Our customers' bearers are being hit while they carry wounded back over open ground.
They ask for a wheeled unmanned ground vehicle, driven from a distance, that brings out one lying casualty.

1. We plan 120 vehicles a year, at a works cost of at most €20,000 each.
2. It carries one lying person up to 1.9 m tall. The payload is 200 kg in all.
3. Two bearers load the casualty over an edge no higher than 1,050 mm. One person opens the closed compartment from outside with at most 100 N at its edge. The casualty can open it from inside.
4. Small shell fragments must not reach the casualty from the sides, from above or from below.
5. It works in mud, rain and brush. Loaded, it keeps 180 mm under its belly, and climbs and holds on a 25 degree slope.
6. It reaches 70 km/h on a road when empty and 55 km/h loaded, and goes 80 km on one filling.
7. It drives on after fragments have hit its tyres.
8. If link or power fails at 50 km/h, loaded on dry level ground, it stops within 30 m and stays put without power.
9. For transport, with wheels straight, it fits within 2,750 by 1,350 by 1,800 mm and weighs at most 800 kg empty.
10. Its hubs take common quad wheels: four M10 x 1.25 studs on a 110 mm circle.
11. At the rear it has a 50 mm ball to ISO 1103, by which it can be dragged out with 3 kN.
12. It carries the customer's flat satellite terminal, 299 by 259 by 39 mm, 12 V, under open sky. The driver sees ahead and behind, and can talk with the casualty.
13. We are a small sheet-metal and welding shop. There is no money for moulds, casting patterns or press dies.

**Design reasoning**

**What a loaded vehicle weighs on its wheels**

1. I budget 600 kg empty, but the pieces add up to about 690 kg, so I design for 890 kg loaded, or 8.73 kN. A 25 degree slope pulls with 8.73 × sin 25 = 3.7 kN, and rolling adds about 0.3 kN. At full bump a coil-over pushes with 63 N/mm × 88 mm = 5.6 kN.

**Power at this price**

2. I buy a petrol quad's driveline: 500 cm³, 26 kW, belt variator, range gearbox and two 3.7:1 final drives. Battery drive loses. Eighty kilometres at a mean 520 N take 11.6 kWh, or about 15 kWh from the cells. That is nearly 100 kg of cells before any motor, and more than this cost allows.
3. The output's rated 350 N m gives 350 × 3.7 / 0.3 = 4.3 kN at the tyres, against the 4.0 kN that the slope asks.

**Where a lying person fits**

4. The casualty lies above the engine. Lying low between the axles, 2.09 m of compartment plus 600 mm tyres needs a wheelbase near 2.7 m and 3.3 m overall, which is too long. The price is a high centre of gravity, so the controller holds turns to 0.35 g. A 25 degree side slope tips it like a turn of tan 25 = 0.47 g, so the controller counts side tilt, which the computer's inertial sensor measures, into that limit and warns the driver off side slopes above 19 degrees, where tan 19 = 0.34 g leaves next to nothing for a turn.
5. Loading is from the left. Loading from the tail would mean pushing the casualty in lengthwise under the mast. Two lids hinge on the right shoulder, since one lid would weigh about 48 kg instead of 24. A lid's 80 N m, less the gas spring's 900 N × 62 mm = 56 N m, leaves about 36 N at the edge, 670 mm out.
6. A red strap outside draws each lid's bolt and then lifts the lid. A knob inside draws the same bolt by cable.

**Stopping fragments within the budget**

7. The capsule is 4 mm wear steel of 450 HB, cheaper than certified armour plate. Its 3.8 m² gain 30 kg with every further millimetre. Flat facets suit a press brake. Steel covers and a lap close the seams at the lids' ends. The hull below is 2 mm mild steel, because it only keeps out mud and brush. Fragments could spill petrol under the casualty. Guarding against that is missed: the tank needs a jacket of the capsule's steel, whose room among straps, filler and hoses and whose weight are to be worked out.
8. The capsule stands on six captive rubber mounts on a subframe of 30 mm tube.

**Wheels that survive mud and hits**

9. The frame is 40 x 40 x 3 tube, with two rails at 255 mm and two at 710 mm height. Channel posts between them carry the arms.
10. Each corner has double wishbones, giving 153 mm of wheel travel. The coil-over stands on the upper arm, clear of the half shaft. At full bump the ball joint carries 3.3 kN, 110 mm outside the coil-over. The two 28 x 3 S355 legs alone take those 363 N m at 136 MPa.
11. The tyres are airless. Each wheel's stub shaft runs in a 30 x 55 x 32 double-row bearing, whose middle lies 9 mm from the tyre's.

**Five actuators for one rider**

12. Steering: I estimate 205 N m to turn braked, loaded wheels at rest. The worm gearmotor gives 220 rated and 300 peak, and holds without current.
13. Brake: a spring pushes the master cylinder with 900 N, and an actuator holds it off. Released, the spring needs 1,360 N; the actuator gives 2,000. Any loss of current therefore brakes. About 4.36 kN at the tyres is 0.5 g loaded.
14. Parking: a self-locking caliper grips the rear propeller shaft with 400 N m, or 400 × 3.7 / 0.3 = 4.9 kN at the tyres, with the front drive engaged.
15. Throttle and selector: servos of 4 and 15 N m drive through Oldham couplings.

**Sky, heat and wiring**

16. The terminal sits on a tube mast, over the capsule's tail. On a lid it would add weight and flex its cable.
17. The fan's open 358 cm² pass 22 kW at 15 m/s and a 35 K rise.
18. The control box stands behind the left hatch with thirteen keyed plugs. Looms follow the rails. One climbs inside a mast leg. The roof antenna's coax crosses the rear lid's hinge in a loose bight, and the brake hoses hang in loops from the upper arms.

**How the shop makes it**

- Frame, arms, subframe: sawn tube, laser-cut plate, welded. Eyes and bearing seats are machined after welding, so distortion doesn't matter there.
- Hull, capsule, trays: laser-cut and folded, one bend direction per chain of facets.
- Hubs, sleeves, bushes: turned. Pitman arm and roll levers: plasma-cut 20 mm plate, splines broached.
- Rims: rolled and welded. Each is reamed for dowels together with its wheel disc, and the two stay a pair.
- Fender skirts and mud flaps: plain aluminium, laser-cut; one blank, turned over, serves both sides.
- Bought: driveline, bearings, ball joints, coil-overs, calipers, actuators, radiator, tyres, electronics, cameras and voice unit.

**Assembly and service**

1. Weld and paint the frame, hull, capsule and mast.
2. Set the engine, propeller shafts, final drives and parking caliper.
3. Fit the steering unit, then the uprights, arms, tie rods, coil-overs and hubs; set the toe by turning the tie rods.
4. Fit the tank, battery, brake unit, control box and looms.
5. Shim the middle pair of the six tower ledges, lower the hull's frame on to them, bolt it down and fit the decks over the bolts.
6. Set the capsule on its mounts; hang the front lid, then the rear.
7. Add mast, head, wheels and, last, the fenders.

The left hatch opens on the fuel tank and the control box, the right one on the battery and the brake unit. The air filter lies behind the control box and is hard to reach.

**Check against the brief**

1. Cost: not costed. The quad driveline, wear plate and lack of tooling serve it. Part prices and shop hours still have to be summed against the €20,000.
2. Casualty: the inside is 2.09 m long, so 1.9 m fits. Boot soles of about 30 mm make that 1.93 m. The head rest is therefore two side pads with nothing across their end: a closed end would stand 1.86 m from the nose, 70 mm short, and a tall head would lie on it. 200 kg: designed for, to be tested.
3. Loading edge: height met, 930 mm at its highest against 1,050. Only about 1.4 m of it is clear ahead of the mast's left leg, so the casualty goes in aslant, head first: to be tested. Lid: met by calculation, about 36 N of the 100 allowed. Opening from inside: provided, to be tested. The front lid opens only after the rear one, which shuts on the seam's lap.
4. Fragments: missed at three kinds of opening, else to be tested. The narrow gap at the hinge edge has only foam behind it, the air slots have only 2 mm hoods over them, and the holes for cables and drain have no steel behind them. The capsule's 4 mm steel must back the gap and these holes and form the hoods, with no straight way in; lid swing and air flow are to be checked.
5. Belly: about 190 to 200 mm loaded by calculation, before the tyres squash; to be tested. If they give by more than 10 mm, the springs must be longer or stiffer. Climb: 4.3 kN rated before losses against 4.0, with 7.4 at the output's 600 N m peak; to be tested, as is the grip in mud. Losses above 7% leave the climb to the peak torque, so how long the driveline bears that must be settled. Hold: the brake's torque is enough, 4.9 kN against 3.7 with the front drive engaged; the grip is to be tested here too. Cooling on a long climb: to be tested. Rain and brush: the control box has a gasket and IP67 plugs; its sealing and a clogged radiator are to be tested.
6. Speed: gearing allows 82 km/h; both speeds to be tested. Range: 16 litres allow 20 l/100 km, to be tested.
7. Hit tyres: no air to lose; to be tested.
8. Stop: 13.9² / (2 × 4.9) = 20 m, plus about 3.5 m while the brake builds up; to be tested. The 6.5 m left are 0.47 s, within which the watchdog must notice a lost link. The spring brake and parking caliper then hold without power.
9. Size: met, about 2,455 by 1,200 by 1,595 mm within 2,750 by 1,350 by 1,800. Mass: met at about 690 kg of 800, though 90 over my own budget and before the steel that the tank's jacket and the closed armour add.
10. Wheel face: met, four M10 x 1.25 studs on 110 mm. Which common rims clear the uprights' ears, about 149 mm from the axle, is still to be worked out. A rear wheel comes off only after its fender, which four screws hold.
11. Ball and 3 kN: met; the tongue's weakest section sees about 170 MPa of 355.
12. Terminal, cameras, voice: met. The open head tray holds the 299 by 259 by 39 mm terminal on 12 V, a camera looks each way, and the capsule has a voice unit.
13. Tooling: met, with no moulds, patterns or dies. Fender skirts and mud flaps are plain, because a tread pattern in them would need an embossing tool. Matched rims and discs, and shims under the hull, are the price of welded work.

The steering's rated torque has only 7% in hand, so it is the first thing to measure. Above 220 N m, a stronger gearmotor is needed.

You won't yet find two changes I ask for above in the model that follows: the tank's jacket and the closed armour. Both hold up its release, for safety.

design.py (build123d, millimetres) builds the pieces and their assembly, and ends with product, the parts list, where each made piece names the folder of its shop programs. Its other words: bodies: what moves as one, the first standing still; joins: how the copies of a body hold; joints: a tree, each at 0 in the pose drawn; stops: copies that meet at the end of a range; loops: pins that close a linkage; couples: gears, screws, belts and cables; rolls: how it runs on the floor; springs: their two ends; cables: drawn only; order: each copy with the way it comes from, and how far; show: about six seconds of the product at work; along: threaded on before the wire is fixed; slings: cloth or cord fast to two bodies; carries: the load of its use; yearly: how many are made in a year; spec: the ratings, loads, sizes and flows of such a product; drives: what moves each axis; tools: tool points with their payload; tolerances: datums, sizes and fits that matter, by piece. Part 1 of 7:

FILE: design.py
"""Casualty evacuation UGV: a four-wheel-drive quad chassis under a folded hull, with an armoured capsule and a mast.

x points to the rear, z up; the vehicle's left side is -y. Hull, capsule and mast are sized in the hull's own frame, which stands nose up.
"""
import math
from contextlib import contextmanager
from functools import cache

from build123d import *


# Stance
FRONT_X, REAR_X, TYRE_D = -810, 740, 600
HUB_Z = TYRE_D / 2
RAKE = 2  # the hull stands nose up about the rear axle
LEFT_LOCK = 25

# Stock that several pieces share
CLIP_SHEET_T, TAB_T, BRACKET_T, PLATE_T, PAD_T = 3, 4, 5, 6, 8
CLINCH_D, CLINCH_M6_D, LEAD_HOLE, LOOM_HOLE = 5.4, 8.7, 12, 18  # holes for M4 and M6 clinch nuts and for grommets
RIVET_NUT_D, RIVET_NUT_L, RIVET_NUT_THREAD = 9, 14, 8  # M6 threads in tube walls

# Wheel; z runs outward from the kingpin
TYRE_IN, TYRE_OUT = -23, 157
TREAD_R, SPOKE_IN, SPOKE_OUT, SPOKES, SPOKE_SWEEP, LUG_ROWS = 278, 188, 256, 16, 13, 48
RIM_R, RIM_T, RIM_W, RIM_SEAM, BEAD_D = 165, 3, 183, 0.05, 12
HUB_FACE, WHEEL_DISC_D, WHEEL_DISC_T, WHEEL_SCREW_R, WHEEL_SCREWS = 122, 300, 8, 134, 8
WHEEL_SCREW, PILOT_NOTCH = 8, 9
RIM_RING_R, RIM_RING_T = 120, 8
DOWEL_D, DOWEL_L, DOWELS, DOWEL_DRILL = 8, 14, 4, 7.8  # they centre the rim on its disc, and carry its load and torque in shear
STUD_R, STUD_D, PILOT_D, RECESS_D = 55, 12, 80, 60  # ATV wheel face 4 x 110, studs M10 x 1.25
GUARD_R, GUARD_T, GUARD_FROM, GUARD_TO, GUARD_W = 320, 2, -3, 124, 186
STAY_ANGLES, STAY_T, STAY_W, STAY_SCREWS = (0, 62, 118), 6, 28, (9, 125)
STAY_R, STAY_D, STAY_WALL, STAY_BEND, STAY_GAP, BOW_D = 132, 20, 2, 40, 9, 14  # tubes on the wheel's inner side

# Hub and upright
BEARING_D, BEARING_BORE, BEARING_W, BEARING_Z = 55, 30, 32, 42  # double-row wheel bearing 30 x 55 x 32
BEARING_SEAT, HUB_Z0 = BEARING_D - 0.06, BEARING_Z + BEARING_W
HUB_NOSE_D, HUB_BODY_D, HUB_FLANGE_D, HUB_FLANGE_T, HUB_END, NUT_SEAT = 40, 88, 136, 10, 130, 118
BRAKE_D, BRAKE_T, BRAKE_SEAT, BRAKE_PILOT_D, BRAKE_SCREW_R, BRAKE_THREAD = 220, 3.5, 92, 50, 34, 19
DISC_BOLT_D, DISC_BOLT_SHOULDER, DISC_BOLT_L, DISC_BOLT_SEAT = 10, 7.5, 20, 5  # the shoulders carry the braking torque
AXLE_SPLINE, SHAFT_SPLINE, SPLINE_TEETH, SPLINE_PLAY = 26, 22, 16, 0.04
BARREL_D, BARREL_STEP_D, BARREL_LIP_D, BARREL_Z0, BARREL_Z1, CLIP_D, CLIP_T = 70, 76, 48, 34, 79, 58, 2  # groove for a circlip DIN 472 55
WEB_T, LUG_T, CALIPER_SCREWS = 10, 12, ((-95, -30), (-95, 30))
BALL_SPREAD, BALL_RISE = 100, 22
ARM_BALL, ARM_NECK, HOUSING_D, HOUSING_TOP, HOUSING_CLIP_T = 30, 14, 38, 5, 1.75  # press-in ball joint, with a circlip DIN 471 38
ROD_BALL, ROD_NECK, ROD_SEAT, SHANK_D, SHANK_PITCH, SHANK_IN, SHANK_THREAD = 26, 12, 38, 14, 1.5, 20, 25  # rod end; its seat runs from the ball's centre to the tie rod
TAPER_D, STUD_TAPER, STUD_THREAD, SEAT_D, SEAT_FLANGE_D, SEAT_FLANGE_T = 16, 8, 12, 22, 28, 2  # every ball stud has a 1:8 taper and an M12 end
AXLE_PIN_D, AXLE_PIN_L, AXLE_PIN_Z = 4, 28, NUT_SEAT + 19
STEER_ARM, ACKERMANN = 96, 6  # at full lock the tie rod clears the rim by 12
JOINT_R, STUB_IN = 30, 55

# Suspension
PIVOT_Y, POST_X, ARM, DROOP, TRAVEL = 130, 100, 300, 12, (-13, 17)
EYE, EYE_L, EYE_BORE, SLEEVE_D = 30, 36, 22, 16
LEG_D, LEG_WALL, LEG_X = 28, 3, 19
APEX_W, APEX_T, APEX_L, APEX_Y, APEX_NOSE, APEX_R, APEX_CHAMFER = 76, 36, 24, 228, 52, 22, 8  # 4 of land all round each leg, for a fillet as strong as its wall
SADDLE_Y, SADDLE_T, RIB_T, RIB_L, RIB_H = 190, 5, 5, 130, 18
CHANNEL, CHANNEL_T, CHANNEL_PIN, CLEVIS_L = 50, 4, 30, 40
FORK = CHANNEL - 2 * CHANNEL_T
FORK_PLAY = 0.5  # the bolt draws the fork in on its sleeve
SPRING_D, SPRING_WIRE, SPRING_COILS, SPRING_TOP, SPRING_FOOT, SPRING_FREE = 80, 11, 7, 44, 52, 252
KING_Y = PIVOT_Y + ARM * math.cos(math.radians(DROOP))
ROLL_D, ROLL_JOURNAL, ROLL_LEVER, ROLL_Y, ROLL_Z, ROLL_BEAM_X = 16, 30, 185, 335, 292, 460  # rear anti-roll bar
ROLL_BUSH_D, ROLL_BUSH_FLANGE, ROLL_BRACKET_T = 40, 3, 10
LEVER_T, LEVER_HALF, LEVER_SPLINE = 20, 24, 26  # roll levers and pitman arm: a pinch bolt draws the slit hub shut on its spline
PINCH_X, PINCH_EAR, PINCH_SEAT, PINCH_SLIT = -23, -37, (-11, 22), 2
DROP_BALL, DROP_EYE, DROP_HALF, DROP_THREAD = 22, 32, 13, 20  # its drop links
DRIVE_Z = HUB_Z + ARM * math.sin(math.radians(DROOP))

# Frame
RAIL, TUBE_WALL, TUBE_R, RAIL_Y, LOW_Z, TOP_Z, RAIL_X0, RAIL_X1 = 40, 3, 4, 80, 255, 710, -940, 900
FRAME_TIES = ((-920, LOW_Z), (880, LOW_Z), (-860, TOP_Z), (-480, TOP_Z), (0, TOP_Z), (450, TOP_Z), (880, TOP_Z))
POST_Z0, POST_Z1 = LOW_Z - RAIL / 2, TOP_Z + RAIL / 2
BED_Z, BED_T = LOW_Z + RAIL / 2, 6
CROSS_X, CROSS_L = (-330, 260), 860
TRAY_T, TRAY_X0, TRAY_X1, TRAY_Y0, TRAY_Y1, TRAY_FLANGE, TRAY_SCREW_Y = 3, -355, 335, 206, 444, 40, (240, 415)
TRAY_Z = BED_Z + RAIL + TRAY_T
SKID_T, SKID_W, SKID_SCREWS = 4, 200, (-860, -35, 790)
STEM_X, PITMAN, PITMAN_Y, PITMAN_STEP, STEM_RANGE = 275, 82, 22, 34, 31.5
TIE_OUT_Z = HUB_Z + BALL_SPREAD - 2 * BALL_RISE - LUG_T
TIE_IN_Z, TIE_D, TIE_HOLE, TIE_HOLE_AT = 426, 20, 6, 150
STEER_BED_Z, STEER_BED_T, STEER_SCREW_R = 495, 8, 48
STEER_MOTOR_D, STEER_MOTOR_AT = 90, (-52, 48)
HITCH_Z, HITCH_BOLTS, HITCH_T, TOW_X, TOW_SHANK = 372, (335, 405), 10, 1077, 38
TONGUE_T, TONGUE_W, TONGUE_Z, TONGUE_X, TONGUE_SLOPE = 12, 64, 324, 1008, 67

# Drivetrain and controls
ENGINE_X, ENGINE_SHAFT, PINION_END, SPLINE_L, FINAL_RATIO = -35, 315, 165, 33, 3.7
SLIP_L, PLUNGE, SHAFT_PIN_D, SHAFT_PIN_L, SHAFT_PIN_Z = 48, 8, 5, 30, 26  # a propeller shaft is pinned to its pinion, and slides 8 each way on the engine's spline
PARK_D, PARK_FLANGE_D, PARK_FLANGE_T, PARK_PILOT_D, PARK_SCREW_R = 156, 92, 17, 58, 38
PARK_BODY, PARK_SCREWS, PARK_MOTOR, PARK_BRACKET_T = (556, 608, 305, 368), ((570, 322), (594, 352)), (480, -74, 342), 10
ENGINE_FEET = [(x, y) for x in (-170, 170) for y in (-135, 135)]
ENGINE_MOUNT_D, ENGINE_MOUNT_H, ENGINE_PRELOAD, MOUNT_CORE, MOUNT_SPIGOT, MOUNT_WASHER_T = 44, 20, 2, 18, 28, 3
STEADY_X, STEADY_Y, STEADY_Z, STEADY_EYE, STEADY_W, STEADY_LUG_T = -170, -55, 295, 36, 22, 10  # the steady bar, from the cylinder head to the right upper rail
DRIVE_FEET = [(x, y) for x in (-45, 45) for y in (-40, 40)]
THROTTLE_AT, SELECTOR_AT, SERVO_PLATE_Y, SERVO_PLATE_T, SERVO_SCREW = (-90, 230), (150, 100), 150, 4, 25
SERVO_BOSSES = ((20, 135), (80, 50), (215, 60))
SQUARE, COUPLER_D, COUPLER_L, SERVO_PILOT_D = 10, 32, 30, 20
PIPE_D, PIPE_WALL, PIPE_R, PORT_T, PORT_SCREWS = 35, 2, 70, 6, ((-33, 0), (33, 0))
PIPE_WAY = ((-248, 84, 560), (-248, 190, 560), (-120, 190, 660), (260, 190, 660), (450, 0, 600), (580, 0, 600))  # high, away from battery, leads and brake
PORT_RING_D, PORT_RING_T = 44, 2
BELLOWS_X, BELLOWS_D, BELLOWS_CUFF, BELLOWS_FOLDS = (20, 200), 54, 20, 14
AIRBOX_X, AIRBOX_Z, AIRBOX_W, AIRBOX_BOSS, AIRBOX_SCREWS = (-30, 215), (178, 312), 170, 16, ((5, 245), (180, 245))
AIRBOX_EAR_X, AIRBOX_EAR_T = 228, 4
SILENCER_D, SILENCER_L, SILENCER_X, SILENCER_SCREWS, SILENCER_SLOT = 140, 330, 560, (110, 230), 25
TAIL_PIPE_BEND, TAIL_PIPE_L, TAIL_PIPE_DIP = 400, 90, 40
RADIATOR, RADIATOR_Z, RADIATOR_BOSS, FAN_R = (400, 240), 695, 20, (34, 112)
RADIATOR_SCREW_Y, RADIATOR_SCREW_Z, RADIATOR_PLATE_T = 170, (-70, 15), 5
TANK, TANK_AT = (290, 170, 360), (-135, -325)
BATTERY, BATTERY_AT = (166, 126, 175), (-190, 350)
POLE_AT, POLE_COVER_D, POLE_COVER_H = (62, -40), 30, 20
LEDGE, CLAMP_SCREW, CLAMP_W = 14, 24, 50
TANK_STRAPS, TIE_DOWN_SCREW = (-125, 115), 15
HEADER_TANK, HEADER_TANK_AT, HEADER_TANK_EARS, HEADER_CAP_AT = (120, 110, 80), (410, 725), ((-72, 20, 0), (30, -67, 90)), 34
BRAKE_AT, BRAKE_SPAN, BRAKE_AXIS, BRAKE_CRADLE_T, BRAKE_CRADLE_W = (145, 300), 144, 50, 4, 92
BRAKE_RELEASE, BRAKE_FOLLOW = 20, 10  # the rod's travel from applied to released, and its reserve for hot or worn pads
MASTER_BORE, VALVE_FLATS, VALVE_L = 14, 19, 45
BRAKE_SPRING_D, BRAKE_WIRE, BRAKE_COILS, BRAKE_SPRING_FREE, BRAKE_SPRING_L = 56, 7, 9, 154, 115  # 900 N applied, 1360 N released
BRAKE_SPIGOT_D, COLLAR_T, COLLAR_STEP, COLLAR_BORE = 41, 6, 5, 8.2
BOX, BOX_AT, BOX_T, BOX_LID_PLAY = (280, 260, 120), (185, -276), 2, 0.5  # it stands on a long wall, its lid toward the left hatch
BOX_PAD_T, BOX_PAD_GAP, GASKET_T, GASKET_GAP = 10, 8, 6, 4  # rubber pad and foam gasket, free and squeezed
BOX_FEET = [(x, z) for x in (-118, 118) for z in (25, 80)]
SOCKET_PITCH, SOCKET_ROWS, PLUG_L = 39, (28, 76), 34
LOOM_ROWS = ({"engine": "Drive", "front": "Drive", "servos": "Drive", "steering": "Steering", "plus": "Plus", "minus": "Minus"},  # each loom with its kind of connector
             {"sensors": "Signal", "nose": "Data", "antenna": "Coax", "cabin": "Data", "brake": "Drive", "mast": "Data", "tail": "Signal"})
LOOMS = LOOM_ROWS[0] | LOOM_ROWS[1]
BOX_SOCKETS = [(SOCKET_PITCH * (k - (len(row) - 1) / 2), z) for row, z in zip(LOOM_ROWS, SOCKET_ROWS) for k in range(len(row))]
BOARD, BOARD_AT, BOARD_T, BOARD_POST = (140, 90), (55, -72), 1.6, 8
COMPUTER_AT, POWER_AT, RELAYS_AT, BOX_LID_SCREWS = (-92, -60), (1.5 * SOCKET_PITCH, 15), (-80, 22), (-80, 80)
POWER_STUD_Y = 32  # its three studs lie in line with their sockets, 70 from them: room for a crimp lug and a nut driver
BOARD_PLUGS = {"supply": (-50, 36), "loads": (-5, 36), "stop loop": (48, 36), "bus": (-38, -36), "computer": (0, -36), "sensors": (38, -36)}
BOARD_HOLES = [(x, y) for x in (-65, 65) for y in (-40, 40)]

# Hull; its right side mirrors the left
SKIN, DECK_R, DECK_Z, DECK_Y, HULL_Y, SHOULDER_Z, BAND_Z = 2, 3, 822, 460, 490, 790, 705
FRONT_SEAM, REAR_SEAM, DECK_X0, DECK_X1, NOSE_SEAM, TAIL_SEAM = -557, 349, -992, 845, -1021, 881
NOSE_LINE = ((DECK_X0, DECK_Z), (-1179, 776), (-1212, 746), (-1153, 619), (-1028, 490))
NOSE_Y, CHEEK_FOOT, JAW_TOP, JAW_FOOT = 300, (-999, HULL_Y, 719), (-1043, 425, 645), (-1088, 298, 552)
ARCH_LINE = ((-1012, 716), (-895, 742), (-745, 744), (-616, BAND_Z))
ARCH_Y, ARCH_KNEE, ARCH_FOOT, ARCH_X1, SPRING_GAP = 250, 580, (198, 430), -400, (-866, -740, 604)
APRON_X, APRON_Z, ARCH_SCREWS = -600, 290, ((-1066, -28), (-699, -24))
DOUBLER_X, DOUBLER_W, ARCH_RIVET_X, NOSE_SCREW_X = (-935, -620), 21, (-914, -752, -632), (-925, -860, -825)
SIDE_LINE = ((-551, 706), (-551, 667), (-458, 581), (-409, 438), (-356, 335), (318, 335), (340, 356), (400, 560), (520, 706))
SILL_Y, SILL_Z = 455, 297
HATCH_X, HATCH_HALF, HATCH_FOOT, HATCH_Z, HATCH_GAP, PANEL_SEAM = -20, 367, 301, (353, 582, 656), 2.5, 2
HATCH_OPEN, FLAP_OPEN, BUFFER_H, BUFFER_SQUEEZE = 181, 202.5, 15, 1.5
LEAF_T, RIVET_D, RIVET_HOLE, RIVET_AT = 1.5, 4, 4.2, 13
HATCH_HINGE_X, HATCH_SCREW, LOCK_Z, LOCK_SCREWS = 237, (260, 373), 395, ((-74, 418), (74, 418), (-62, 372), (62, 372))
FLAP_Z, FLAP_Y, FLAP_HINGES = 768, 420, (-514, -100, 306)
BAND_SCREW_Z, BAND_SCREW_X = 724, 17
TAIL_Z, TAIL_LINE, TAIL_Y, TAIL_FOOT = 795, ((1000, 795), (1060, 755)), 250, 560
PLINTH_Y, PLINTH_X, LAMP_AT, LAMP_SCREWS = 200, (915, 940), (893, 807), ((-14, 0), (14, 0))
EYE_X, EYE_Y = 972, 235
FENDER_Y, FENDER_T, FENDER_LINE = 600, 2, ((379, 491), (385, 563), (541, 739), (1091, 739), (1141, 491))
FENDER_SCREWS = ((590, 512), (710, 512), (830, 512), (970, 425))
FENDER_FLANGE_Z, MUD_FLAP_Y, MUD_FLAP_H, MUD_FLAP_SCREWS = 656, (300, 430), 222, [(y, 195) for y in (352, 425, 498)]
SKIRT_FLANGE, SKIRT_RIVETS = (212, 20), ((-92, 0), (0, 0), (92, 0))
SKIRT_T = 1.5
# Subframe
SUB, SUB_Y, SUB_TIES, LEDGE_Y = 30, 240, (-960, -600, 390, 800), 385
TOWER_T, TOWER_Y, TOWER_L, TOWER_BACK, TOWER_BOLT, TOWER_HOLE = 4, 92, 56, 12, (-31, 118), 13  # from the middle of the tie that a tower carries
TOWER_LEDGE, TOWER_LEDGE_T, SUB_FOOT, SUB_FOOT_T, SHIM_T = (-48, 17, 70, 136), 10, (-48, 15, 84, 136), 8, 2
MOUNT_X, MOUNT_Y, MOUNT_D, MOUNT_SEAT_T = (-650, 440, 750), 190, 60, 10
MOUNT_REBOUND, MOUNT_HOLE = 12, MOUNT_D + 16
SHIELD_T, SHIELD_X, SHIELD_SCREW_X = 1.5, (-380, 300), (-340, 260)
SUB_Z = DECK_Z - SKIN - SUB / 2
TOWERS = SUB_TIES[1:]
DECK_SCREW_Y, MID_SCREW_X, BAY_WALLS, BAY_Z = (330, 435), (-500, -100, 300), (-398, 358), 440

# Capsule: half sections (y, z) from the floor's edge to the roof's, at the middle seam and at the nose seam
ARMOUR, ARMOUR_R, FLOOR_Z, MID_SEAM, LID_X0, LID_GAP = 4, 10, 830, -20, -905, 3
SECTION = ((230, FLOOR_Z), (334, 902), (334, 1046), (254, 1175), (110, 1258))
NOSE_SIDE_Y, NOSE_HEIGHTS = 274, (856, 996, 1136, 1179)
CAPSULE_NOSE = ((-1000, 1168), (-1097, 1003), (-1072, FLOOR_Z))
CAPSULE_TAIL = ((728, 1258), (908, 1196), (1012, 1046), (1012, 902), (925, FLOOR_Z))
TAPER_X, TAPER_Y, TAPER_TOP_X, TAPER_KNEE = 778, 150, 740, (942, 118, 1149)
FRONT_LID_TOP, REAR_LID_FOOT, COVER_W, COVER_T, COVER_PLAY = -855, 622, 26, 3, 0.4
NOSE_LAP, TAIL_LAP, FRONT_EDGE_W, REAR_EDGE_W = 10, 8, 10, 18
SEAL_T, SEAL_SQUEEZE, SEAL_W, LAP_REACH = 5, 1.5, 10, 25  # foam seals, and the lap under the middle seam
HANDLE_D, HANDLE_W, HANDLE_H, HANDLE_R, HANDLE_Z, HANDLE_X, ROOF_HANDLE_X = 10, 108, 36, 14, 1058, (-138, 150), -545
ROOF_PADS, NOSE_PAD_X, ROOF_PAD_Y, PAD_RIVETS = ((-675, -130), (125, 610)), -915, -62, [(x, y) for x in (-28, 28) for y in (-18, 18)]
BILGE_STRAPS = {"Nose bilge strap": ((-902, 842), 30, (-7, 7)), "Bilge strap": ((-11, 864), 104, (-42, 4))}  # its middle (x, z), its length and its rivets
SPLASH, SPLASH_RIVETS, VENT_FRAME, VENT_RIVETS = (100, 20), ((-42, 0), (0, 0), (42, 0)), (-95, 95, -30, 38), [(x, y) for x in (-88, 88) for y in (-22, 30)]
TAB_X, TAB_W, TAB_Z, BOLT_Z, BOLT_OUT, BOLT_STROKE = (-331, 311), (146, 90), 829, 838, 10, 14
STRAP_L, STRAP_W, STRAP_T, STRAP_ANGLE, STRAP_POST_D, STRAP_POST_L = 285, 25, 2, 16.5, 18, 10
# Lid hinges and gas springs, on the far shoulder
HINGE_OUT, HINGE_T, HINGE_PLAY, LID_OPEN, HINGE_X, STRUT_X = 24, 8, 1, 85, ((-680, -150), (120, 600)), (-80, 50)
STRUT_FOOT, STRUT_HEAD, STRUT_EYE, STRUT_T, GAS_FORCE, GAS_STROKE = (-76, -46), (-300, 6), 25, 10, 900, 125
# Cabin
MAT_T, BELT_X, BELT_Y, VOICE_SCREW, FAN_SCREW, DRAIN_X = 25, (-500, -150, 320), 205, 45, 78, 885
CORD_AT, CORD_SLOT, CORD_D, CORD_STOP = (260, 11), (20, 8), 4, (44, 4, 10)  # the inside release: a lined push-pull cable, which slants through the lid behind the strap
PULL_X, PULL_Y, PULL_OFF, PULL_SCREW, PULL_TURN_X, KNOB_D = (235, -170), 162, 30, 20, 304, 35
LID_SWITCHES, SWITCH_REACH = ((-945, 926), (690, 975)), 58

# Mast
MAST_D, MAST_WALL, MAST_R, MAST_ANGLE, MAST_Y, MAST_TOP_Y = 32, 2.5, 80, 60, 436, 320
MAST_X, MAST_PITCH, MAST_POST_X, MAST_KNEE, MAST_TOP = 470, 224, 809, 1338, 1503
MAST_DRAIN_D, MAST_DRAIN_AT = 6, 8  # on the inner side of each rear leg, just above its weld
FOOT_T, FOOT_X, FOOT_SCREWS, BRACE_T, LOW_BRACE, HIGH_BRACE = 3, (436, 832), (515, 765), 6, (996, 1026), (1280, 1316)
TOP_BAR, TOP_BAR_Z, TOP_BAR_HOLE_X = 25, 1492, 1006
HEAD_X0, HEAD_X1, HEAD_Y, HEAD_Z0, HEAD_Z1, PROW_X, PROW_Y = 850, 1136, 300, 1552, 1597, 760, 100
HEAD_SCREWS, CLAMP_SCREWS, CLAMP_Z = (918, 1050), (930, 1055), 1587
TERMINAL = (259, 299, 39)  # flat satellite terminal
REAR_CAMERA, NOSE_CAMERA, CAMERA_SCREW_Z = (-228, 1547), (-1040, 908), 1574

X, Y, Z = Vector(1, 0, 0), Vector(0, 1, 0), Vector(0, 0, 1)
SIDES = (-1, 1)
HULL = Pos(REAR_X, 0, HUB_Z) * Rot(0, RAKE, 0) * Pos(-REAR_X, 0, -HUB_Z)
SEAM = 0.05  # between plates that meet in a corner weld


# ---------------------------------------------------------------- geometry
def sin(degrees):
    return math.sin(math.radians(degrees))


def cos(degrees):
    return math.cos(math.radians(degrees))


def tan(degrees):
    return math.tan(math.radians(degrees))


def polar(r, angle):
    return r * cos(angle), r * sin(angle)


def circle_of(r, count, start=0):
    return [polar(r, start + 360 * k / count) for k in range(count)]


def swung(point, angle):
    """A point (y, z) turned clockwise about x."""
    return point[0] * cos(angle) + point[1] * sin(angle), point[1] * cos(angle) - point[0] * sin(angle)


def plane(origin, z, x=None):
    """A plane through origin, square to z, with its x as near to the given one as it can be."""
    z = Vector(z).normalized()
    x = Vector(x) if x is not None else X if abs(z.X) < 0.9 else Y
    return Plane(Vector(origin), x - z * x.dot(z), z)


def at(origin, z=Z, x=None):
    return plane(origin, z, x).location


def spot(place, *point):
    return (place * Pos(*point)).position


def way(place, *direction):
    return spot(place, *direction) - place.position


def side_view(y):
    """Sketches drawn in (x, z); they extrude toward -y."""
    return Plane((0, y, 0), X, -Y)


def end_view(x):
    """Sketches drawn in (y, z); they extrude toward +x."""
    return Plane((x, 0, 0), Y, X)


def level(z):
    return Plane.XY.offset(z)


def root(error, low, high):
    for _ in range(60):
        middle = (low + high) / 2
        low, high = (middle, high) if (error(middle) > 0) == (error(low) > 0) else (low, middle)
    return middle


# ---------------------------------------------------------------- sketches
def rounded_path(points, radii, closed):
    """Lines through the points, with an arc of its radius in each corner."""
    points, corners = [Vector(p) for p in points], []
    for k, (p, r) in enumerate(zip(points, radii)):
        back, on = (points[k - 1] - p).normalized(), (points[(k + 1) % len(points)] - p).normalized()
        half = back.get_angle(on) / 2
        if not r or half > 89.9:
            corners.append((p, None, p))
        else:
            corners.append((p + back * (r / tan(half)), p + (back + on).normalized() * (r / sin(half) - r), p + on * (r / tan(half))))
    edges = []
    for k, (start, middle, end) in enumerate(corners):
        if middle is not None:
            edges.append(Edge.make_three_point_arc(start, middle, end))
        following = corners[(k + 1) % len(corners)][0]
        if (closed or k < len(corners) - 1) and (following - end).length > 1e-6:
            edges.append(Edge.make_line(end, following))
    return Wire(edges)


def outline(points, r=0):
    """A polygon with rounded corners; a third number in a point is that corner's own radius."""
    if sum(a[0] * b[1] - a[1] * b[0] for a, b in zip(points, [*points[1:], points[0]])) < 0:
        points = points[::-1]
    return Face(rounded_path([p[:2] for p in points], [p[2] if len(p) > 2 else r for p in points], True))


def oblong(x0, x1, y0, y1, r=0):
    return outline([(x0, y0), (x1, y0), (x1, y1), (x0, y1)], r)


def centred(w, h, r=0):
    return oblong(-w / 2, w / 2, -h / 2, h / 2, r)


def mirrored(half):
    """A half outline on +x, and its other half."""
    return [*half, *((-p[0], *p[1:]) for p in half[::-1])]


def strip(points, t, r):
    """The section of bent sheet: one face follows the points, the metal lies to the left; r is the inside radius."""
    line = [Vector(p) for p in points]
    runs = [(b - a).normalized() for a, b in zip(line, line[1:])]
    near, far = [], []
    for p, a, b in zip(line, [runs[0], *runs], [*runs, runs[-1]]):
        q, turn = p + Z.cross(a + b) * (t / (1 + a.dot(b))), a.cross(b).Z
        near.append((p.X, p.Y, 0 if abs(turn) < 1e-9 else r + t * (turn > 0)))
        far.append((q.X, q.Y, 0 if abs(turn) < 1e-9 else r + t * (turn < 0)))
    return outline(near + far[::-1])


def sector(r0, r1, start, end):
    middle = (start + end) / 2
    return Face(Wire([Edge.make_line(polar(r0, start), polar(r1, start)), Edge.make_three_point_arc(polar(r1, start), polar(r1, middle), polar(r1, end)),
                      Edge.make_line(polar(r1, end), polar(r0, end)), Edge.make_three_point_arc(polar(r0, end), polar(r0, middle), polar(r0, start))]))


def spline_points(d, play=0.0):
    return [polar(d / 2 + play - 1.4 * (k % 4 > 1), 360 / SPLINE_TEETH * (k // 4 + (-0.14, 0.14, 0.36, 0.64)[k % 4])) for k in range(4 * SPLINE_TEETH)]


def spline(d, play=0.0):
    return outline(spline_points(d, play))


# ---------------------------------------------------------------- features, for use inside BuildPart
def pad(sketch, amount, on=Plane.XY):
    extrude(on * sketch, amount, dir=on.z_dir)


def pocket(sketches, amount, on=Plane.XY):
    extrude([on * s for s in (sketches if isinstance(sketches, list) else [sketches])], amount, dir=on.z_dir, mode=Mode.SUBTRACT)


def rod(a, b, d, mode=Mode.ADD):
    add(Solid.make_cylinder(d / 2, (Vector(b) - Vector(a)).length, plane(a, Vector(b) - Vector(a))), mode=mode)


def drill(points, d, depth, on=Plane.XY):
    """Holes from a plane, along its normal."""
    add([Solid.make_cylinder(d / 2, abs(depth), plane(on.from_local_coords(tuple(p)), on.z_dir * depth)) for p in points], mode=Mode.SUBTRACT)


def turn(profile, place=Location(), mode=Mode.ADD):
    """A body of revolution about the place's z, from (radius, z) points."""
    add(Solid.revolve(Plane.XZ * outline(profile), 360, Axis.Z).moved(place), mode=mode)


def stepped(z, *steps):
    """The profile of a shaft that starts at z, from (diameter, end) steps."""
    points = [(0, z)]
    for d, end in steps:
        points += [(d / 2, points[-1][1]), (d / 2, end)]
    return [*points, (0, points[-1][1])]


def shaft_lead(z, back, r0, r1):
    """A lead-in cone on a shaft's end at z: from r0 there to r1 so far back."""
    turn([(r0, z), (r1, z), (r1, z + back)], mode=Mode.SUBTRACT)


def bore_lead(z, back, r0, r1):
    """The same in a bore's mouth."""
    turn([(0, z), (r0, z), (r1, z + back), (0, z + back)], mode=Mode.SUBTRACT)


def ball(centre, d, mode=Mode.ADD):
    add(Solid.make_sphere(d / 2).moved(Pos(centre)), mode=mode)


def square_tube(size, length, on):
    pad(centred(size, size, TUBE_R), length, on)
    pocket(centred(size - 2 * TUBE_WALL, size - 2 * TUBE_WALL, TUBE_R - TUBE_WALL), length, on)


def saw(cut):
    """Takes off what lies on the plane's outer side."""
    split(bisect_by=cut, keep=Keep.BOTTOM)


def bent_bar(points, r, d, wall=0):
    """Rod or tube along a centre line with bends of radius r."""
    path = rounded_path(points, [0, *[r] * (len(points) - 2), 0], False)
    end = plane(points[0], Vector(points[1]) - Vector(points[0]))
    sweep(Face(Wire.make_circle(d / 2, end), [Wire.make_circle(d / 2 - wall, end)] if wall else []), path)


# ---------------------------------------------------------------- faceted sheet
def through(a, b, c, inside):
    """The plane through three points, facing away from a point inside."""
    a = Vector(a)
    normal = (Vector(b) - a).cross(Vector(c) - a)
    return plane(a, normal if normal.dot(a - Vector(inside)) > 0 else -normal)


def across(a, b, inside):
    """The plane that runs across the vehicle through two (x, z) points."""
    return through((a[0], 0, a[1]), (b[0], 0, b[1]), (a[0], 1, a[1]), inside)


def both_sides(**right):
    """Planes given on the right side, and their twins on the left."""
    flip = lambda v, s: (v.X, s * v.Y, v.Z)
    return {f"{side} {name}": plane(flip(p.origin, s), flip(p.z_dir, s)) for name, p in right.items() for side, s in (("left", -1), ("right", 1))}


def before(x):
    return plane((x, 0, 0), X)


def behind(x):
    return plane((x, 0, 0), -X)


def above(z):
    return plane((0, 0, z), -Z)


def below(z):
    return plane((0, 0, z), Z)


def opposite(cut, gap=0.0):
    return plane(cut.origin + cut.z_dir * gap, -cut.z_dir)


def landing(face, point, along):
    """Where a line from the point meets the face, as a plane on that face."""
    point, along = Vector(point), Vector(along)
    return plane(point + along * ((face.origin - point).dot(face.z_dir) / along.dot(face.z_dir)), face.z_dir)


def meeting(*faces):
    """The point that three planes share."""
    a, b, c = (face.z_dir for face in faces)
    da, db, dc = (face.origin.dot(face.z_dir) for face in faces)
    return (b.cross(c) * da + c.cross(a) * db + a.cross(b) * dc) / a.dot(b.cross(c))


def clipped(corners, cut):
    depth, kept = [(p - cut.origin).dot(cut.z_dir) for p in corners], []
    for p, q, a, b in zip(corners, corners[1:] + corners[:1], depth, depth[1:] + depth[:1]):
        if a <= 1e-7:
            kept.append(p)
        if min(a, b) < -1e-7 and max(a, b) > 1e-7:
            kept.append(p + (q - p) * (a / (a - b)))
    return kept


def crest(a, b, t, r):
    """The plane that touches the inside of the bend between two faces."""
    out, spread = (a.z_dir + b.z_dir).normalized(), (a.z_dir + b.z_dir).length
    return plane(out * ((a.origin.dot(a.z_dir) + b.origin.dot(b.z_dir) - 2 * (t + r)) / spread + r - SEAM), out)


def fold(body, chains, t, r, cuts=(), trims=None, sunk=0):
    """One blank, folded to lie on faces of a convex body.

    body: the outer faces by name; chains: faces that follow each other over a bend; cuts: planes that end the blank; trims: those that end one face only;
    sunk: how far the sheet lies under the body's faces.
    """
    r += sunk
    bends = [pair for chain in chains for pair in zip(chain, chain[1:])]
    names, flats, solids = list(dict.fromkeys(name for chain in chains for name in chain)), {}, []
    for name in names:
        face = body[name].offset(-t)
        corners = [face.from_local_coords((9000 * u, 9000 * v)) for u, v in ((-1, -1), (1, -1), (1, 1), (-1, 1))]
        for other, next_face in body.items():
            bent = (name, other) in bends or (other, name) in bends
            if other != name:
                gap = (0.3 if other in names else 2 * SEAM) * face.z_dir.cross(next_face.z_dir).length
                corners = clipped(corners, next_face.offset(-t - (r * (1 - face.z_dir.dot(next_face.z_dir)) if bent else gap)))
        for cut in [*cuts, *(trims or {}).get(name, ())]:
            corners = clipped(corners, cut)
        flats[name] = corners
        solids.append(Solid.extrude(Face(Wire.make_polygon([p - face.z_dir * sunk for p in corners])), face.z_dir * t))
    for pair in bends:
        a, b = (body[name].z_dir for name in pair)
        axis = a.cross(b).normalized()
        da, db = (body[name].origin.dot(body[name].z_dir) - t - r for name in pair)
        centre = (a * (da - db * a.dot(b)) + b * (db - da * a.dot(b))) / (1 - a.dot(b) ** 2)
        spans = [[p.dot(axis) for p in flats[name] if (p - centre - n * r).cross(axis).length < 1e-4] for name, n in zip(pair, (a, b))]
        start, end = max(map(min, spans)), min(map(max, spans))
        solids.append(Solid.extrude(Plane(centre + axis * start, a, axis) * sector(r - sunk, r - sunk + t, 0, a.get_angle(b)), axis * (end - start)))
    add(solids[0].fuse(*solids[1:], tol=1e-5) if bends else solids)


def pan(x0, x1, y0, y1, z, up=1):
    """The outer faces of an open box whose floor is at z."""
    return {"floor": plane((0, 0, z), -Z * up), "front": behind(x0), "rear": before(x1), "left": plane((0, y0, 0), -Y), "right": plane((0, y1, 0), Y)}


def other_hand(left):
    with BuildPart() as part:
        add(left)
        mirror(about=Plane.XZ, mode=Mode.REPLACE)
    return part.part


# ================================================================ wheel: z runs outward from the kingpin, y is up
def make_tyre():
    """Airless: two rows of swept spokes between an inner ring and a tread ring with blocks."""
    pitch, middle, half = 360 / SPOKES, (SPOKE_IN + SPOKE_OUT) / 2, (TYRE_OUT - TYRE_IN) / 2
    window = outline([(*polar(SPOKE_IN, -1), 9), (*polar(middle, 2.5), 70), (*polar(SPOKE_OUT + 3, SPOKE_SWEEP - 3.5), 13),
                      (*polar(SPOKE_OUT + 1, SPOKE_SWEEP + 14.5), 6), (*polar(middle, 19), 70), (*polar(SPOKE_IN, 15), 14)])
    rows = ([(1, 50), (70, 110), (130, 179)], [(5, 80), (100, 175)])
    with BuildPart() as part:
        turn([(RIM_R, TYRE_IN), (TREAD_R, TYRE_IN, 4), (TREAD_R, TYRE_OUT, 4), (RIM_R + 16, TYRE_OUT), (RIM_R + 13, TYRE_OUT - 9), (RIM_R, TYRE_OUT - 9)])
        pocket([Rot(0, 0, pitch * k + 3) * window for k in range(SPOKES)], 3 - half, level(TYRE_OUT))
        pocket([Rot(0, 0, pitch * (k + 0.5) + 3) * window for k in range(SPOKES)], half - 3, level(TYRE_IN))
        blocks = [Solid.extrude(Pos(0, 0, TYRE_IN + a) * Rot(0, 0, 360 * k / LUG_ROWS) * sector(TREAD_R - 5, TYRE_D / 2, -2.4, 2.4), Z * (b - a)) for k in range(LUG_ROWS) for a, b in rows[k % 2]]
        add(part.part.fuse(*blocks), clean=False, mode=Mode.REPLACE)
    return part.part


def make_rim():
    with BuildPart() as part:
        pad(sector(RIM_R - RIM_T, RIM_R, RIM_SEAM, 360 - RIM_SEAM), RIM_W, level(TYRE_IN))
    return part.part


BEAD_R, BEAD_TURN = RIM_R + BEAD_D / 2, 359.5
RIM_SCREWS, RIM_DOWELS = circle_of(WHEEL_SCREW_R, WHEEL_SCREWS), circle_of(WHEEL_SCREW_R, DOWELS, 180 / WHEEL_SCREWS)
DOWEL_SEAT = DOWEL_L - RIM_RING_T


def make_rim_bead():
    with BuildPart() as part:
        revolve(Plane.XZ * Pos(BEAD_R, 0) * Face(Wire.make_circle(BEAD_D / 2)), Axis.Z, BEAD_TURN)
    return part.part


def make_rim_ring(seats=True):
    """Its dowel holes are reamed together with those of its wheel disc; the two stay a pair."""
    with BuildPart() as part:
        rod((0, 0, 0), (0, 0, RIM_RING_T), 2 * (RIM_R - RIM_T) - 0.2)
        drill([(0, 0)], 2 * RIM_RING_R, RIM_RING_T)
        drill(RIM_SCREWS, WHEEL_SCREW, RIM_RING_T)
        if seats:
            drill(RIM_DOWELS, DOWEL_D, RIM_RING_T)
    return part.part


def make_wheel_disc(seats=True):
    """Its back is reamed for the dowels through the ring of its own rim, and left bare where it is clamped."""
    with BuildPart() as part:
        rod((0, 0, 0), (0, 0, WHEEL_DISC_T), WHEEL_DISC_D)
        drill([(0, 0)], PILOT_D + 0.4, WHEEL_DISC_T)
        drill(circle_of(PILOT_D / 2, 4, 45), PILOT_NOTCH, WHEEL_DISC_T)
        drill(circle_of(STUD_R, 4), 11, WHEEL_DISC_T)
        drill(circle_of(66, 4, 45), 10, WHEEL_DISC_T)
        drill(RIM_SCREWS, WHEEL_SCREW + 1, WHEEL_DISC_T)
        if seats:
            drill(RIM_DOWELS, DOWEL_D, DOWEL_SEAT)
            drill(RIM_DOWELS, DOWEL_DRILL, DOWEL_SEAT + 0.5)
    return part.part


FLANGE_Z = HUB_FACE - HUB_FLANGE_T
HUB_BACK = [(HUB_NOSE_D / 2 - 0.5, HUB_Z0), (HUB_NOSE_D / 2, HUB_Z0 + 0.5), (HUB_NOSE_D / 2, 84), (BRAKE_PILOT_D / 2 - 0.5, 84), (BRAKE_PILOT_D / 2, 84.5), (BRAKE_PILOT_D / 2, BRAKE_SEAT),
            (HUB_BODY_D / 2, BRAKE_SEAT), (HUB_BODY_D / 2, FLANGE_Z), (HUB_FLANGE_D / 2, FLANGE_Z)]
HUB_FRONT = [(PILOT_D / 2 - 1, HUB_END), (PILOT_D / 2, HUB_END - 1), (PILOT_D / 2, HUB_FACE), (HUB_FLANGE_D / 2, HUB_FACE)]
HUB_RECESS = [(RECESS_D / 2, HUB_END), (RECESS_D / 2, NUT_SEAT), (10, NUT_SEAT)]
HUB_LEAD = (AXLE_SPLINE / 2 + 0.5, AXLE_SPLINE / 2 - 1.5)


def make_hub():
    with BuildPart() as part:
        turn([(10, HUB_Z0), *HUB_BACK, *HUB_FRONT[::-1], *HUB_RECESS])
        pocket(spline(AXLE_SPLINE, SPLINE_PLAY), HUB_END)
        bore_lead(HUB_Z0, 2, *HUB_LEAD)
        drill(circle_of(STUD_R, 4), STUD_D, HUB_FLANGE_T, level(FLANGE_Z))
        drill(circle_of(BRAKE_SCREW_R, 4, 45), DISC_BOLT_D, DISC_BOLT_SEAT, level(BRAKE_SEAT))
        drill(circle_of(BRAKE_SCREW_R, 4, 45), 8, BRAKE_THREAD, level(BRAKE_SEAT))
        drill(circle_of(BRAKE_SCREW_R, 4, 45), 6.8, BRAKE_THREAD + 4, level(BRAKE_SEAT))
    return part.part


def make_brake_disc(stock=0):
    """Hardened, and ground on both faces; stock is what the grinder takes off each."""
    face, t = level(-stock), BRAKE_T + 2 * stock
    with BuildPart() as part:
        rod((0, 0, -stock), (0, 0, t - stock), BRAKE_D)
        drill([(0, 0)], BRAKE_PILOT_D + 0.3, t, face)
        drill(circle_of(BRAKE_SCREW_R, 4, 45), DISC_BOLT_D, t, face)
        drill(circle_of(60, 6), 22, t, face)
        drill(circle_of(95, 12, 15), 7, t, face)
    return part.part


def make_disc_bolt():
    with BuildPart() as part:
        turn(stepped(-DISC_BOLT_L, (8, -DISC_BOLT_SHOULDER), (DISC_BOLT_D - 0.1, 0), (16, 4)))
        pocket(hexagon(5), 4, level(0.5))
    return part.part


def make_wheel_stud():
    with BuildPart() as part:
        turn(stepped(-4, (17, 0), (STUD_D + 0.04, HUB_FLANGE_T - 0.5), (10, 32)))
    return part.part


def make_wheel_nut():
    with BuildPart() as part:
        turn([(0, 0), (14.5, 0), (14.5, 3), (9, 6), (9, 25, 7), (0, 25)])
        pad(outline(circle_of(11, 6)), 17)
        drill([(0, 0)], 10, 20)
    return part.part


def make_axle_nut():
    with BuildPart() as part:
        turn([(0, 0), (21, 0), (21, 3), (14.5, 6), (14.5, 22), (0, 22)])
        pad(outline(circle_of(17.3, 6)), 16)
        drill([(0, 0)], 20, 22)
        pocket([Rot(0, 0, a) * centred(32, 4) for a in (0, 60, 120)], 5, level(17))
    return part.part


def spring_pin(d, length):
    with BuildPart() as part:
        rod((-length / 2, 0, 0), (length / 2, 0, 0), d)
        drill([(0, 0)], 0.6 * d, length, end_view(-length / 2))
    return part.part


def make_axle_pin():
    return spring_pin(AXLE_PIN_D, AXLE_PIN_L)


def make_mudguard():
    with BuildPart() as part:
        pad(sector(GUARD_R, GUARD_R + GUARD_T, GUARD_FROM, GUARD_TO), GUARD_W, level(TYRE_IN - 3))
        for angle in STAY_ANGLES:
            for z in STAY_SCREWS:
                rod((*polar(GUARD_R - 1, angle), z), (*polar(GUARD_R + 4, angle), z), 6.6, Mode.SUBTRACT)
    return part.part


GUARD_BEAD_D = 8
GUARD_BEAD_R = GUARD_R + GUARD_T + GUARD_BEAD_D / 2


def make_mudguard_bead():
    with BuildPart() as part:
        revolve(Plane.XZ * Pos(GUARD_BEAD_R, 0) * Face(Wire.make_circle(GUARD_BEAD_D / 2)), Axis.Z, GUARD_TO - GUARD_FROM)
    return part.part


STAY_TOP, STAY_Z = GUARD_R + GUARD_T + STAY_T, TYRE_IN - STAY_GAP - STAY_D / 2
STAY_WAY = ((STAY_R, 0, BEARING_Z), (STAY_R, 0, STAY_Z), (STAY_TOP - STAY_T, 0, STAY_Z))


def make_mudguard_stay():
    # From the upright round the rim's inner edge; x is radial. One at each end holds the light guard at 45 Hz, three times wheel hop
    with BuildPart() as part:
        bent_bar(STAY_WAY, STAY_BEND, STAY_D, STAY_WALL)
    return part.part


BOW_R = STAY_TOP - STAY_T - BOW_D / 2
BOW_START = round(math.degrees(math.asin(STAY_D / 2 / (BOW_R - BOW_D / 2))), 2)
BOW_TURN = STAY_ANGLES[-1] - STAY_ANGLES[0] - 2 * BOW_START


def make_mudguard_bow():
    # From stay to stay along the guard's inner edge; it carries the middle strap, under which the upper arm sweeps
    with BuildPart() as part:
        revolve(Plane.XZ * Pos(BOW_R, 0) * Face(Wire.make_circle(BOW_D / 2), [Wire.make_circle(BOW_D / 2 - STAY_WALL)]), Axis.Z, BOW_TURN)
    return part.part


def make_mudguard_strap():
    """Lies across the mudguard's outer face."""
    with BuildPart() as part:
        pad(oblong(-STAY_W / 2, STAY_W / 2, STAY_Z - STAY_W / 2, STAY_SCREWS[1] + 12, 4), -STAY_T, end_view(STAY_TOP))
        drill([(0, z) for z in STAY_SCREWS], 6.6, -STAY_T, end_view(STAY_TOP))
    return part.part


# ================================================================ upright, half shaft and brake
def make_upright_web():
    """An ear for each mudguard stay; the lower one leaves room for the tie rod's end to pass."""
    tip, root = STAY_R + STAY_D / 2 + 5, STAY_R - STAY_D / 2 - 5
    low_ear, high_ear = [(62, -52), (tip, -28), (tip, 15), (root, 15), (root, -8), (54, -8)], [polar(tip + 1, STAY_ANGLES[-1] + 7 * s) for s in SIDES]
    with BuildPart() as part:
        pad(outline([(-42, -86), (42, -86), *low_ear, (54, 84), (-14, 90), *high_ear, (-74, 62), (-112, 46), (-112, -46), (-52, -58)], 6), WEB_T)
        drill([(0, 0)], BARREL_D + 0.3, WEB_T)
        drill(CALIPER_SCREWS, 9, WEB_T)
    return part.part


SEAT_HOLE, SEAT_EDGE = SEAT_D + 0.25, 20
SEAT_Z0, SEAT_Z1 = BALL_RISE - SEAT_FLANGE_T, BALL_RISE + LUG_T + 1  # from the ball's centre


def taper_r(z):
    return (TAPER_D - (z - SEAT_Z0) / STUD_TAPER) / 2


def make_taper_seat():
    """Welded into a lug: the ball stud's taper wedges in it."""
    r, flange = SEAT_D / 2, SEAT_FLANGE_D / 2
    with BuildPart() as part:
        turn([(taper_r(SEAT_Z0), SEAT_Z0), (flange, SEAT_Z0), (flange, BALL_RISE), (r, BALL_RISE), (r, SEAT_Z1 - 0.5), (r - 0.5, SEAT_Z1), (taper_r(SEAT_Z1), SEAT_Z1)])
    return part.part


def make_lower_lug():
    """Drawn in (x, outward)."""
    with BuildPart() as part:
        pad(outline([(-34, BEARING_Z), (-16, -SEAT_EDGE, 18), (16, -SEAT_EDGE, 18), (34, BEARING_Z)]), LUG_T)
        drill([(0, 0)], SEAT_HOLE, LUG_T)
    return part.part

def make_steering_lug():
    x, y, edge, ear = STEER_ARM, -ACKERMANN, SEAT_EDGE, SEAT_EDGE + 3
    with BuildPart() as part:
        inner_edge = [(-16, -edge, 18), (16, -edge, 18), (55, 8 - edge, 30), (x - 8, y - edge, 18), (x + ear, y - edge, 18)]
        pad(outline([(-34, BEARING_Z), *inner_edge, (x + ear, y + ear, 18), (46, 24, 10), (46, BEARING_Z)]), LUG_T)
        drill([(0, 0), (x, y)], SEAT_HOLE, LUG_T)
    return part.part


CLIP_Z = BEARING_Z - CLIP_T - 0.15
BARREL_OUTSIDE = [(BARREL_D / 2 - 0.5, BARREL_Z0), (BARREL_D / 2, BARREL_Z0 + 0.5), (BARREL_D / 2, BEARING_Z + WEB_T), (BARREL_STEP_D / 2, BEARING_Z + WEB_T), (BARREL_STEP_D / 2, BARREL_Z1)]


def make_bearing_barrel():
    with BuildPart() as part:
        turn([*BARREL_OUTSIDE, (BARREL_LIP_D / 2, BARREL_Z1), (BARREL_LIP_D / 2, HUB_Z0), (BEARING_SEAT / 2, HUB_Z0), (BEARING_SEAT / 2, BARREL_Z0 + 1), (BEARING_D / 2 + 1, BARREL_Z0)])
        drill([(0, 0)], CLIP_D, BEARING_Z - CLIP_Z, level(CLIP_Z))
    return part.part


def make_bearing_outer_ring():
    with BuildPart() as part:
        turn([(21.05, 0), (BEARING_D / 2, 0, 1), (BEARING_D / 2, BEARING_W, 1), (21.05, BEARING_W), (21.05, 26), (23.05, 26), (23.05, 6), (21.05, 6)])
    return part.part


def make_bearing_inner_ring():
    with BuildPart() as part:
        turn([(BEARING_BORE / 2, 0, 1), (21, 0), (21, 6.05), (23, 6.05), (23, 25.95), (21, 25.95), (21, BEARING_W), (BEARING_BORE / 2, BEARING_W, 1)])
    return part.part


def make_circlip():
    with BuildPart() as part:
        pad(sector(BEARING_D / 2 - 3.5, CLIP_D / 2, 15, 345), CLIP_T)
    return part.part


def make_caliper():
    with BuildPart() as part:
        pad(outline([(-76, -44), (-118, -44), (-132, 0), (-118, 44), (-76, 44)], 10), 58, level(BEARING_Z + WEB_T))
        drill([(0, 0)], BRAKE_D + 4, BRAKE_T + 0.6, level(BRAKE_SEAT - BRAKE_T - 0.3))
        drill(CALIPER_SCREWS, 8, 18, level(BEARING_Z + WEB_T))
        rod((-122, 0, 44), (-122, 0, 56), 12)
    return part.part


def make_outer_joint():
    with BuildPart() as part:
        ball((0, 0, 0), 2 * JOINT_R)
        turn(stepped(10, (38, BEARING_Z), (BEARING_BORE, HUB_Z0 - 1), (20, NUT_SEAT + 24)))
        pad(spline(AXLE_SPLINE), NUT_SEAT - HUB_Z0 - 1, level(HUB_Z0 - 1))
        shaft_lead(NUT_SEAT - 2, -2, AXLE_SPLINE / 2 - 2, AXLE_SPLINE / 2 + 0.5)
        drill([(0, AXLE_PIN_Z)], AXLE_PIN_D, AXLE_PIN_L, end_view(-AXLE_PIN_L / 2))
    return part.part


def make_inner_joint():
    with BuildPart() as part:
        ball((0, 0, 0), 2 * JOINT_R)
        turn(stepped(10, (36, STUB_IN)))
        pad(spline(AXLE_SPLINE), 40, level(STUB_IN))
    return part.part


def make_half_shaft():
    """The bar with its two boots."""
    boot = [(32.3, -3.6), (32.5, 14), (27, 22), (31, 29), (23, 37), (27, 44), (19, 52), (22, 59), (14, 68), (14, 76), (12, 76)]
    with BuildPart() as part:
        turn([(0, boot[0][1]), *boot, *((r, ARM - z) for r, z in boot[::-1]), (0, ARM - boot[0][1])])
        for z in (0, ARM):
            ball((0, 0, z), 2 * JOINT_R + 0.1, Mode.SUBTRACT)
    return part.part


STUD_END, HOUSING_SEAT, HOUSING_GROOVE = SEAT_Z1 + 15, HOUSING_D - 0.05, HOUSING_D - 2


def ball_stud(d, neck):
    # Its end has a socket for the key that holds it until the taper bites; its boot isn't drawn
    wide, narrow = SEAT_Z0 - 2, SEAT_Z1 - 1.5
    with BuildPart() as part:
        ball((0, 0, 0), d)
        turn([(0, 8), (neck / 2, 8), (neck / 2, 14), (taper_r(wide), wide), (taper_r(narrow), narrow), (STUD_THREAD / 2, narrow), (STUD_THREAD / 2, STUD_END), (0, STUD_END)])
        pocket(hexagon(5), -5, level(STUD_END))
    return part.part


def make_ball_joint_stud():
    return ball_stud(ARM_BALL, ARM_NECK)


def make_ball_joint_socket():
    """Pressed into the arm from the stud's side: the corner's weight bears on its flange."""
    r, back, groove = HOUSING_D / 2, -APEX_T / 2, HOUSING_GROOVE / 2
    with BuildPart() as part:
        turn([(0, back - 6), (r - 1, back - 6), (r, back - 5), (r, back - 1.85), (groove, back - 1.85), (groove, back), (r, back), (r, HOUSING_TOP), (r + 3, HOUSING_TOP), (r + 3, 7.5), (0, 7.5)])
        ball((0, 0, 0), ARM_BALL + 0.1, Mode.SUBTRACT)
    return part.part


def make_ball_joint_clip():
    with BuildPart() as part:
        pad(sector(HOUSING_GROOVE / 2, HOUSING_GROOVE / 2 + 4.2, 15, 345), HOUSING_CLIP_T)
    return part.part


def make_rod_end_stud():
    return ball_stud(ROD_BALL, ROD_NECK)


def make_rod_end_socket():
    r = ROD_BALL / 2
    with BuildPart() as part:
        turn([(0, -r - 2), (r - 3, -r - 2), (r + 6, 7 - r), (r + 6, r / 2 - 0.5), (0, r / 2 - 0.5)])
        rod((r - 1, 0, 0), (ROD_SEAT + SHANK_IN, 0, 0), SHANK_D)
        ball((0, 0, 0), ROD_BALL + 0.1, Mode.SUBTRACT)
    return part.part


# ================================================================ suspension; an arm's x is its pivot, y runs outward
LEG_SLANT = math.degrees(math.atan2(POST_X - LEG_X, APEX_Y - EYE / 2))
LEG_L = math.hypot(POST_X - LEG_X, APEX_Y - EYE / 2)


def make_arm_leg():
    slant = Vector(sin(LEG_SLANT), 0, cos(LEG_SLANT))
    with BuildPart() as part:
        turn([(LEG_D / 2 - LEG_WALL, -20), (LEG_D / 2, -20), (LEG_D / 2, LEG_L + 20), (LEG_D / 2 - LEG_WALL, LEG_L + 20)])
        saw(plane((0, 0, 0), -slant))
        saw(plane((0, 0, LEG_L), slant))
    return part.part


def make_arm_eye():
    with BuildPart() as part:
        pad(centred(EYE, EYE, 2), EYE_L, level(-EYE_L / 2))
        drill([(0, 0)], EYE_BORE, EYE_L, level(-EYE_L / 2))
    return part.part


APEX_BALL = ARM - APEX_Y
APEX_END = APEX_BALL + HOUSING_D / 2 + 9


def apex_outline():
    return outline(mirrored([(APEX_W / 2, 0), (APEX_W / 2, APEX_L), (APEX_NOSE / 2, APEX_END, APEX_R)]))


def make_arm_apex():
    """Stepped down on the stud's side, and bored for the ball joint; a drop link is bolted to either flank. Its back edges are chamfered, to clear the rim."""
    half, r, back = APEX_W / 2, HOUSING_SEAT / 2, -APEX_T / 2
    with BuildPart() as part:
        pad(apex_outline(), APEX_T, level(back))
        pocket(oblong(-half, half, APEX_L, APEX_END), APEX_T, level(HOUSING_TOP))
        turn([(0, back), (r, back), (r, HOUSING_TOP - 0.8), (r + 0.8, HOUSING_TOP), (0, HOUSING_TOP)], Pos(0, APEX_BALL), Mode.SUBTRACT)
        for s in SIDES:
            saw(plane((s * half, 0, back + APEX_CHAMFER), (s, 0, -1)))
            drill([(APEX_L / 2, 0)], 10, -s * DROP_THREAD, end_view(s * half))
            drill([(APEX_L / 2, 0)], 8.5, -s * (DROP_THREAD + 4), end_view(s * half))
    return part.part
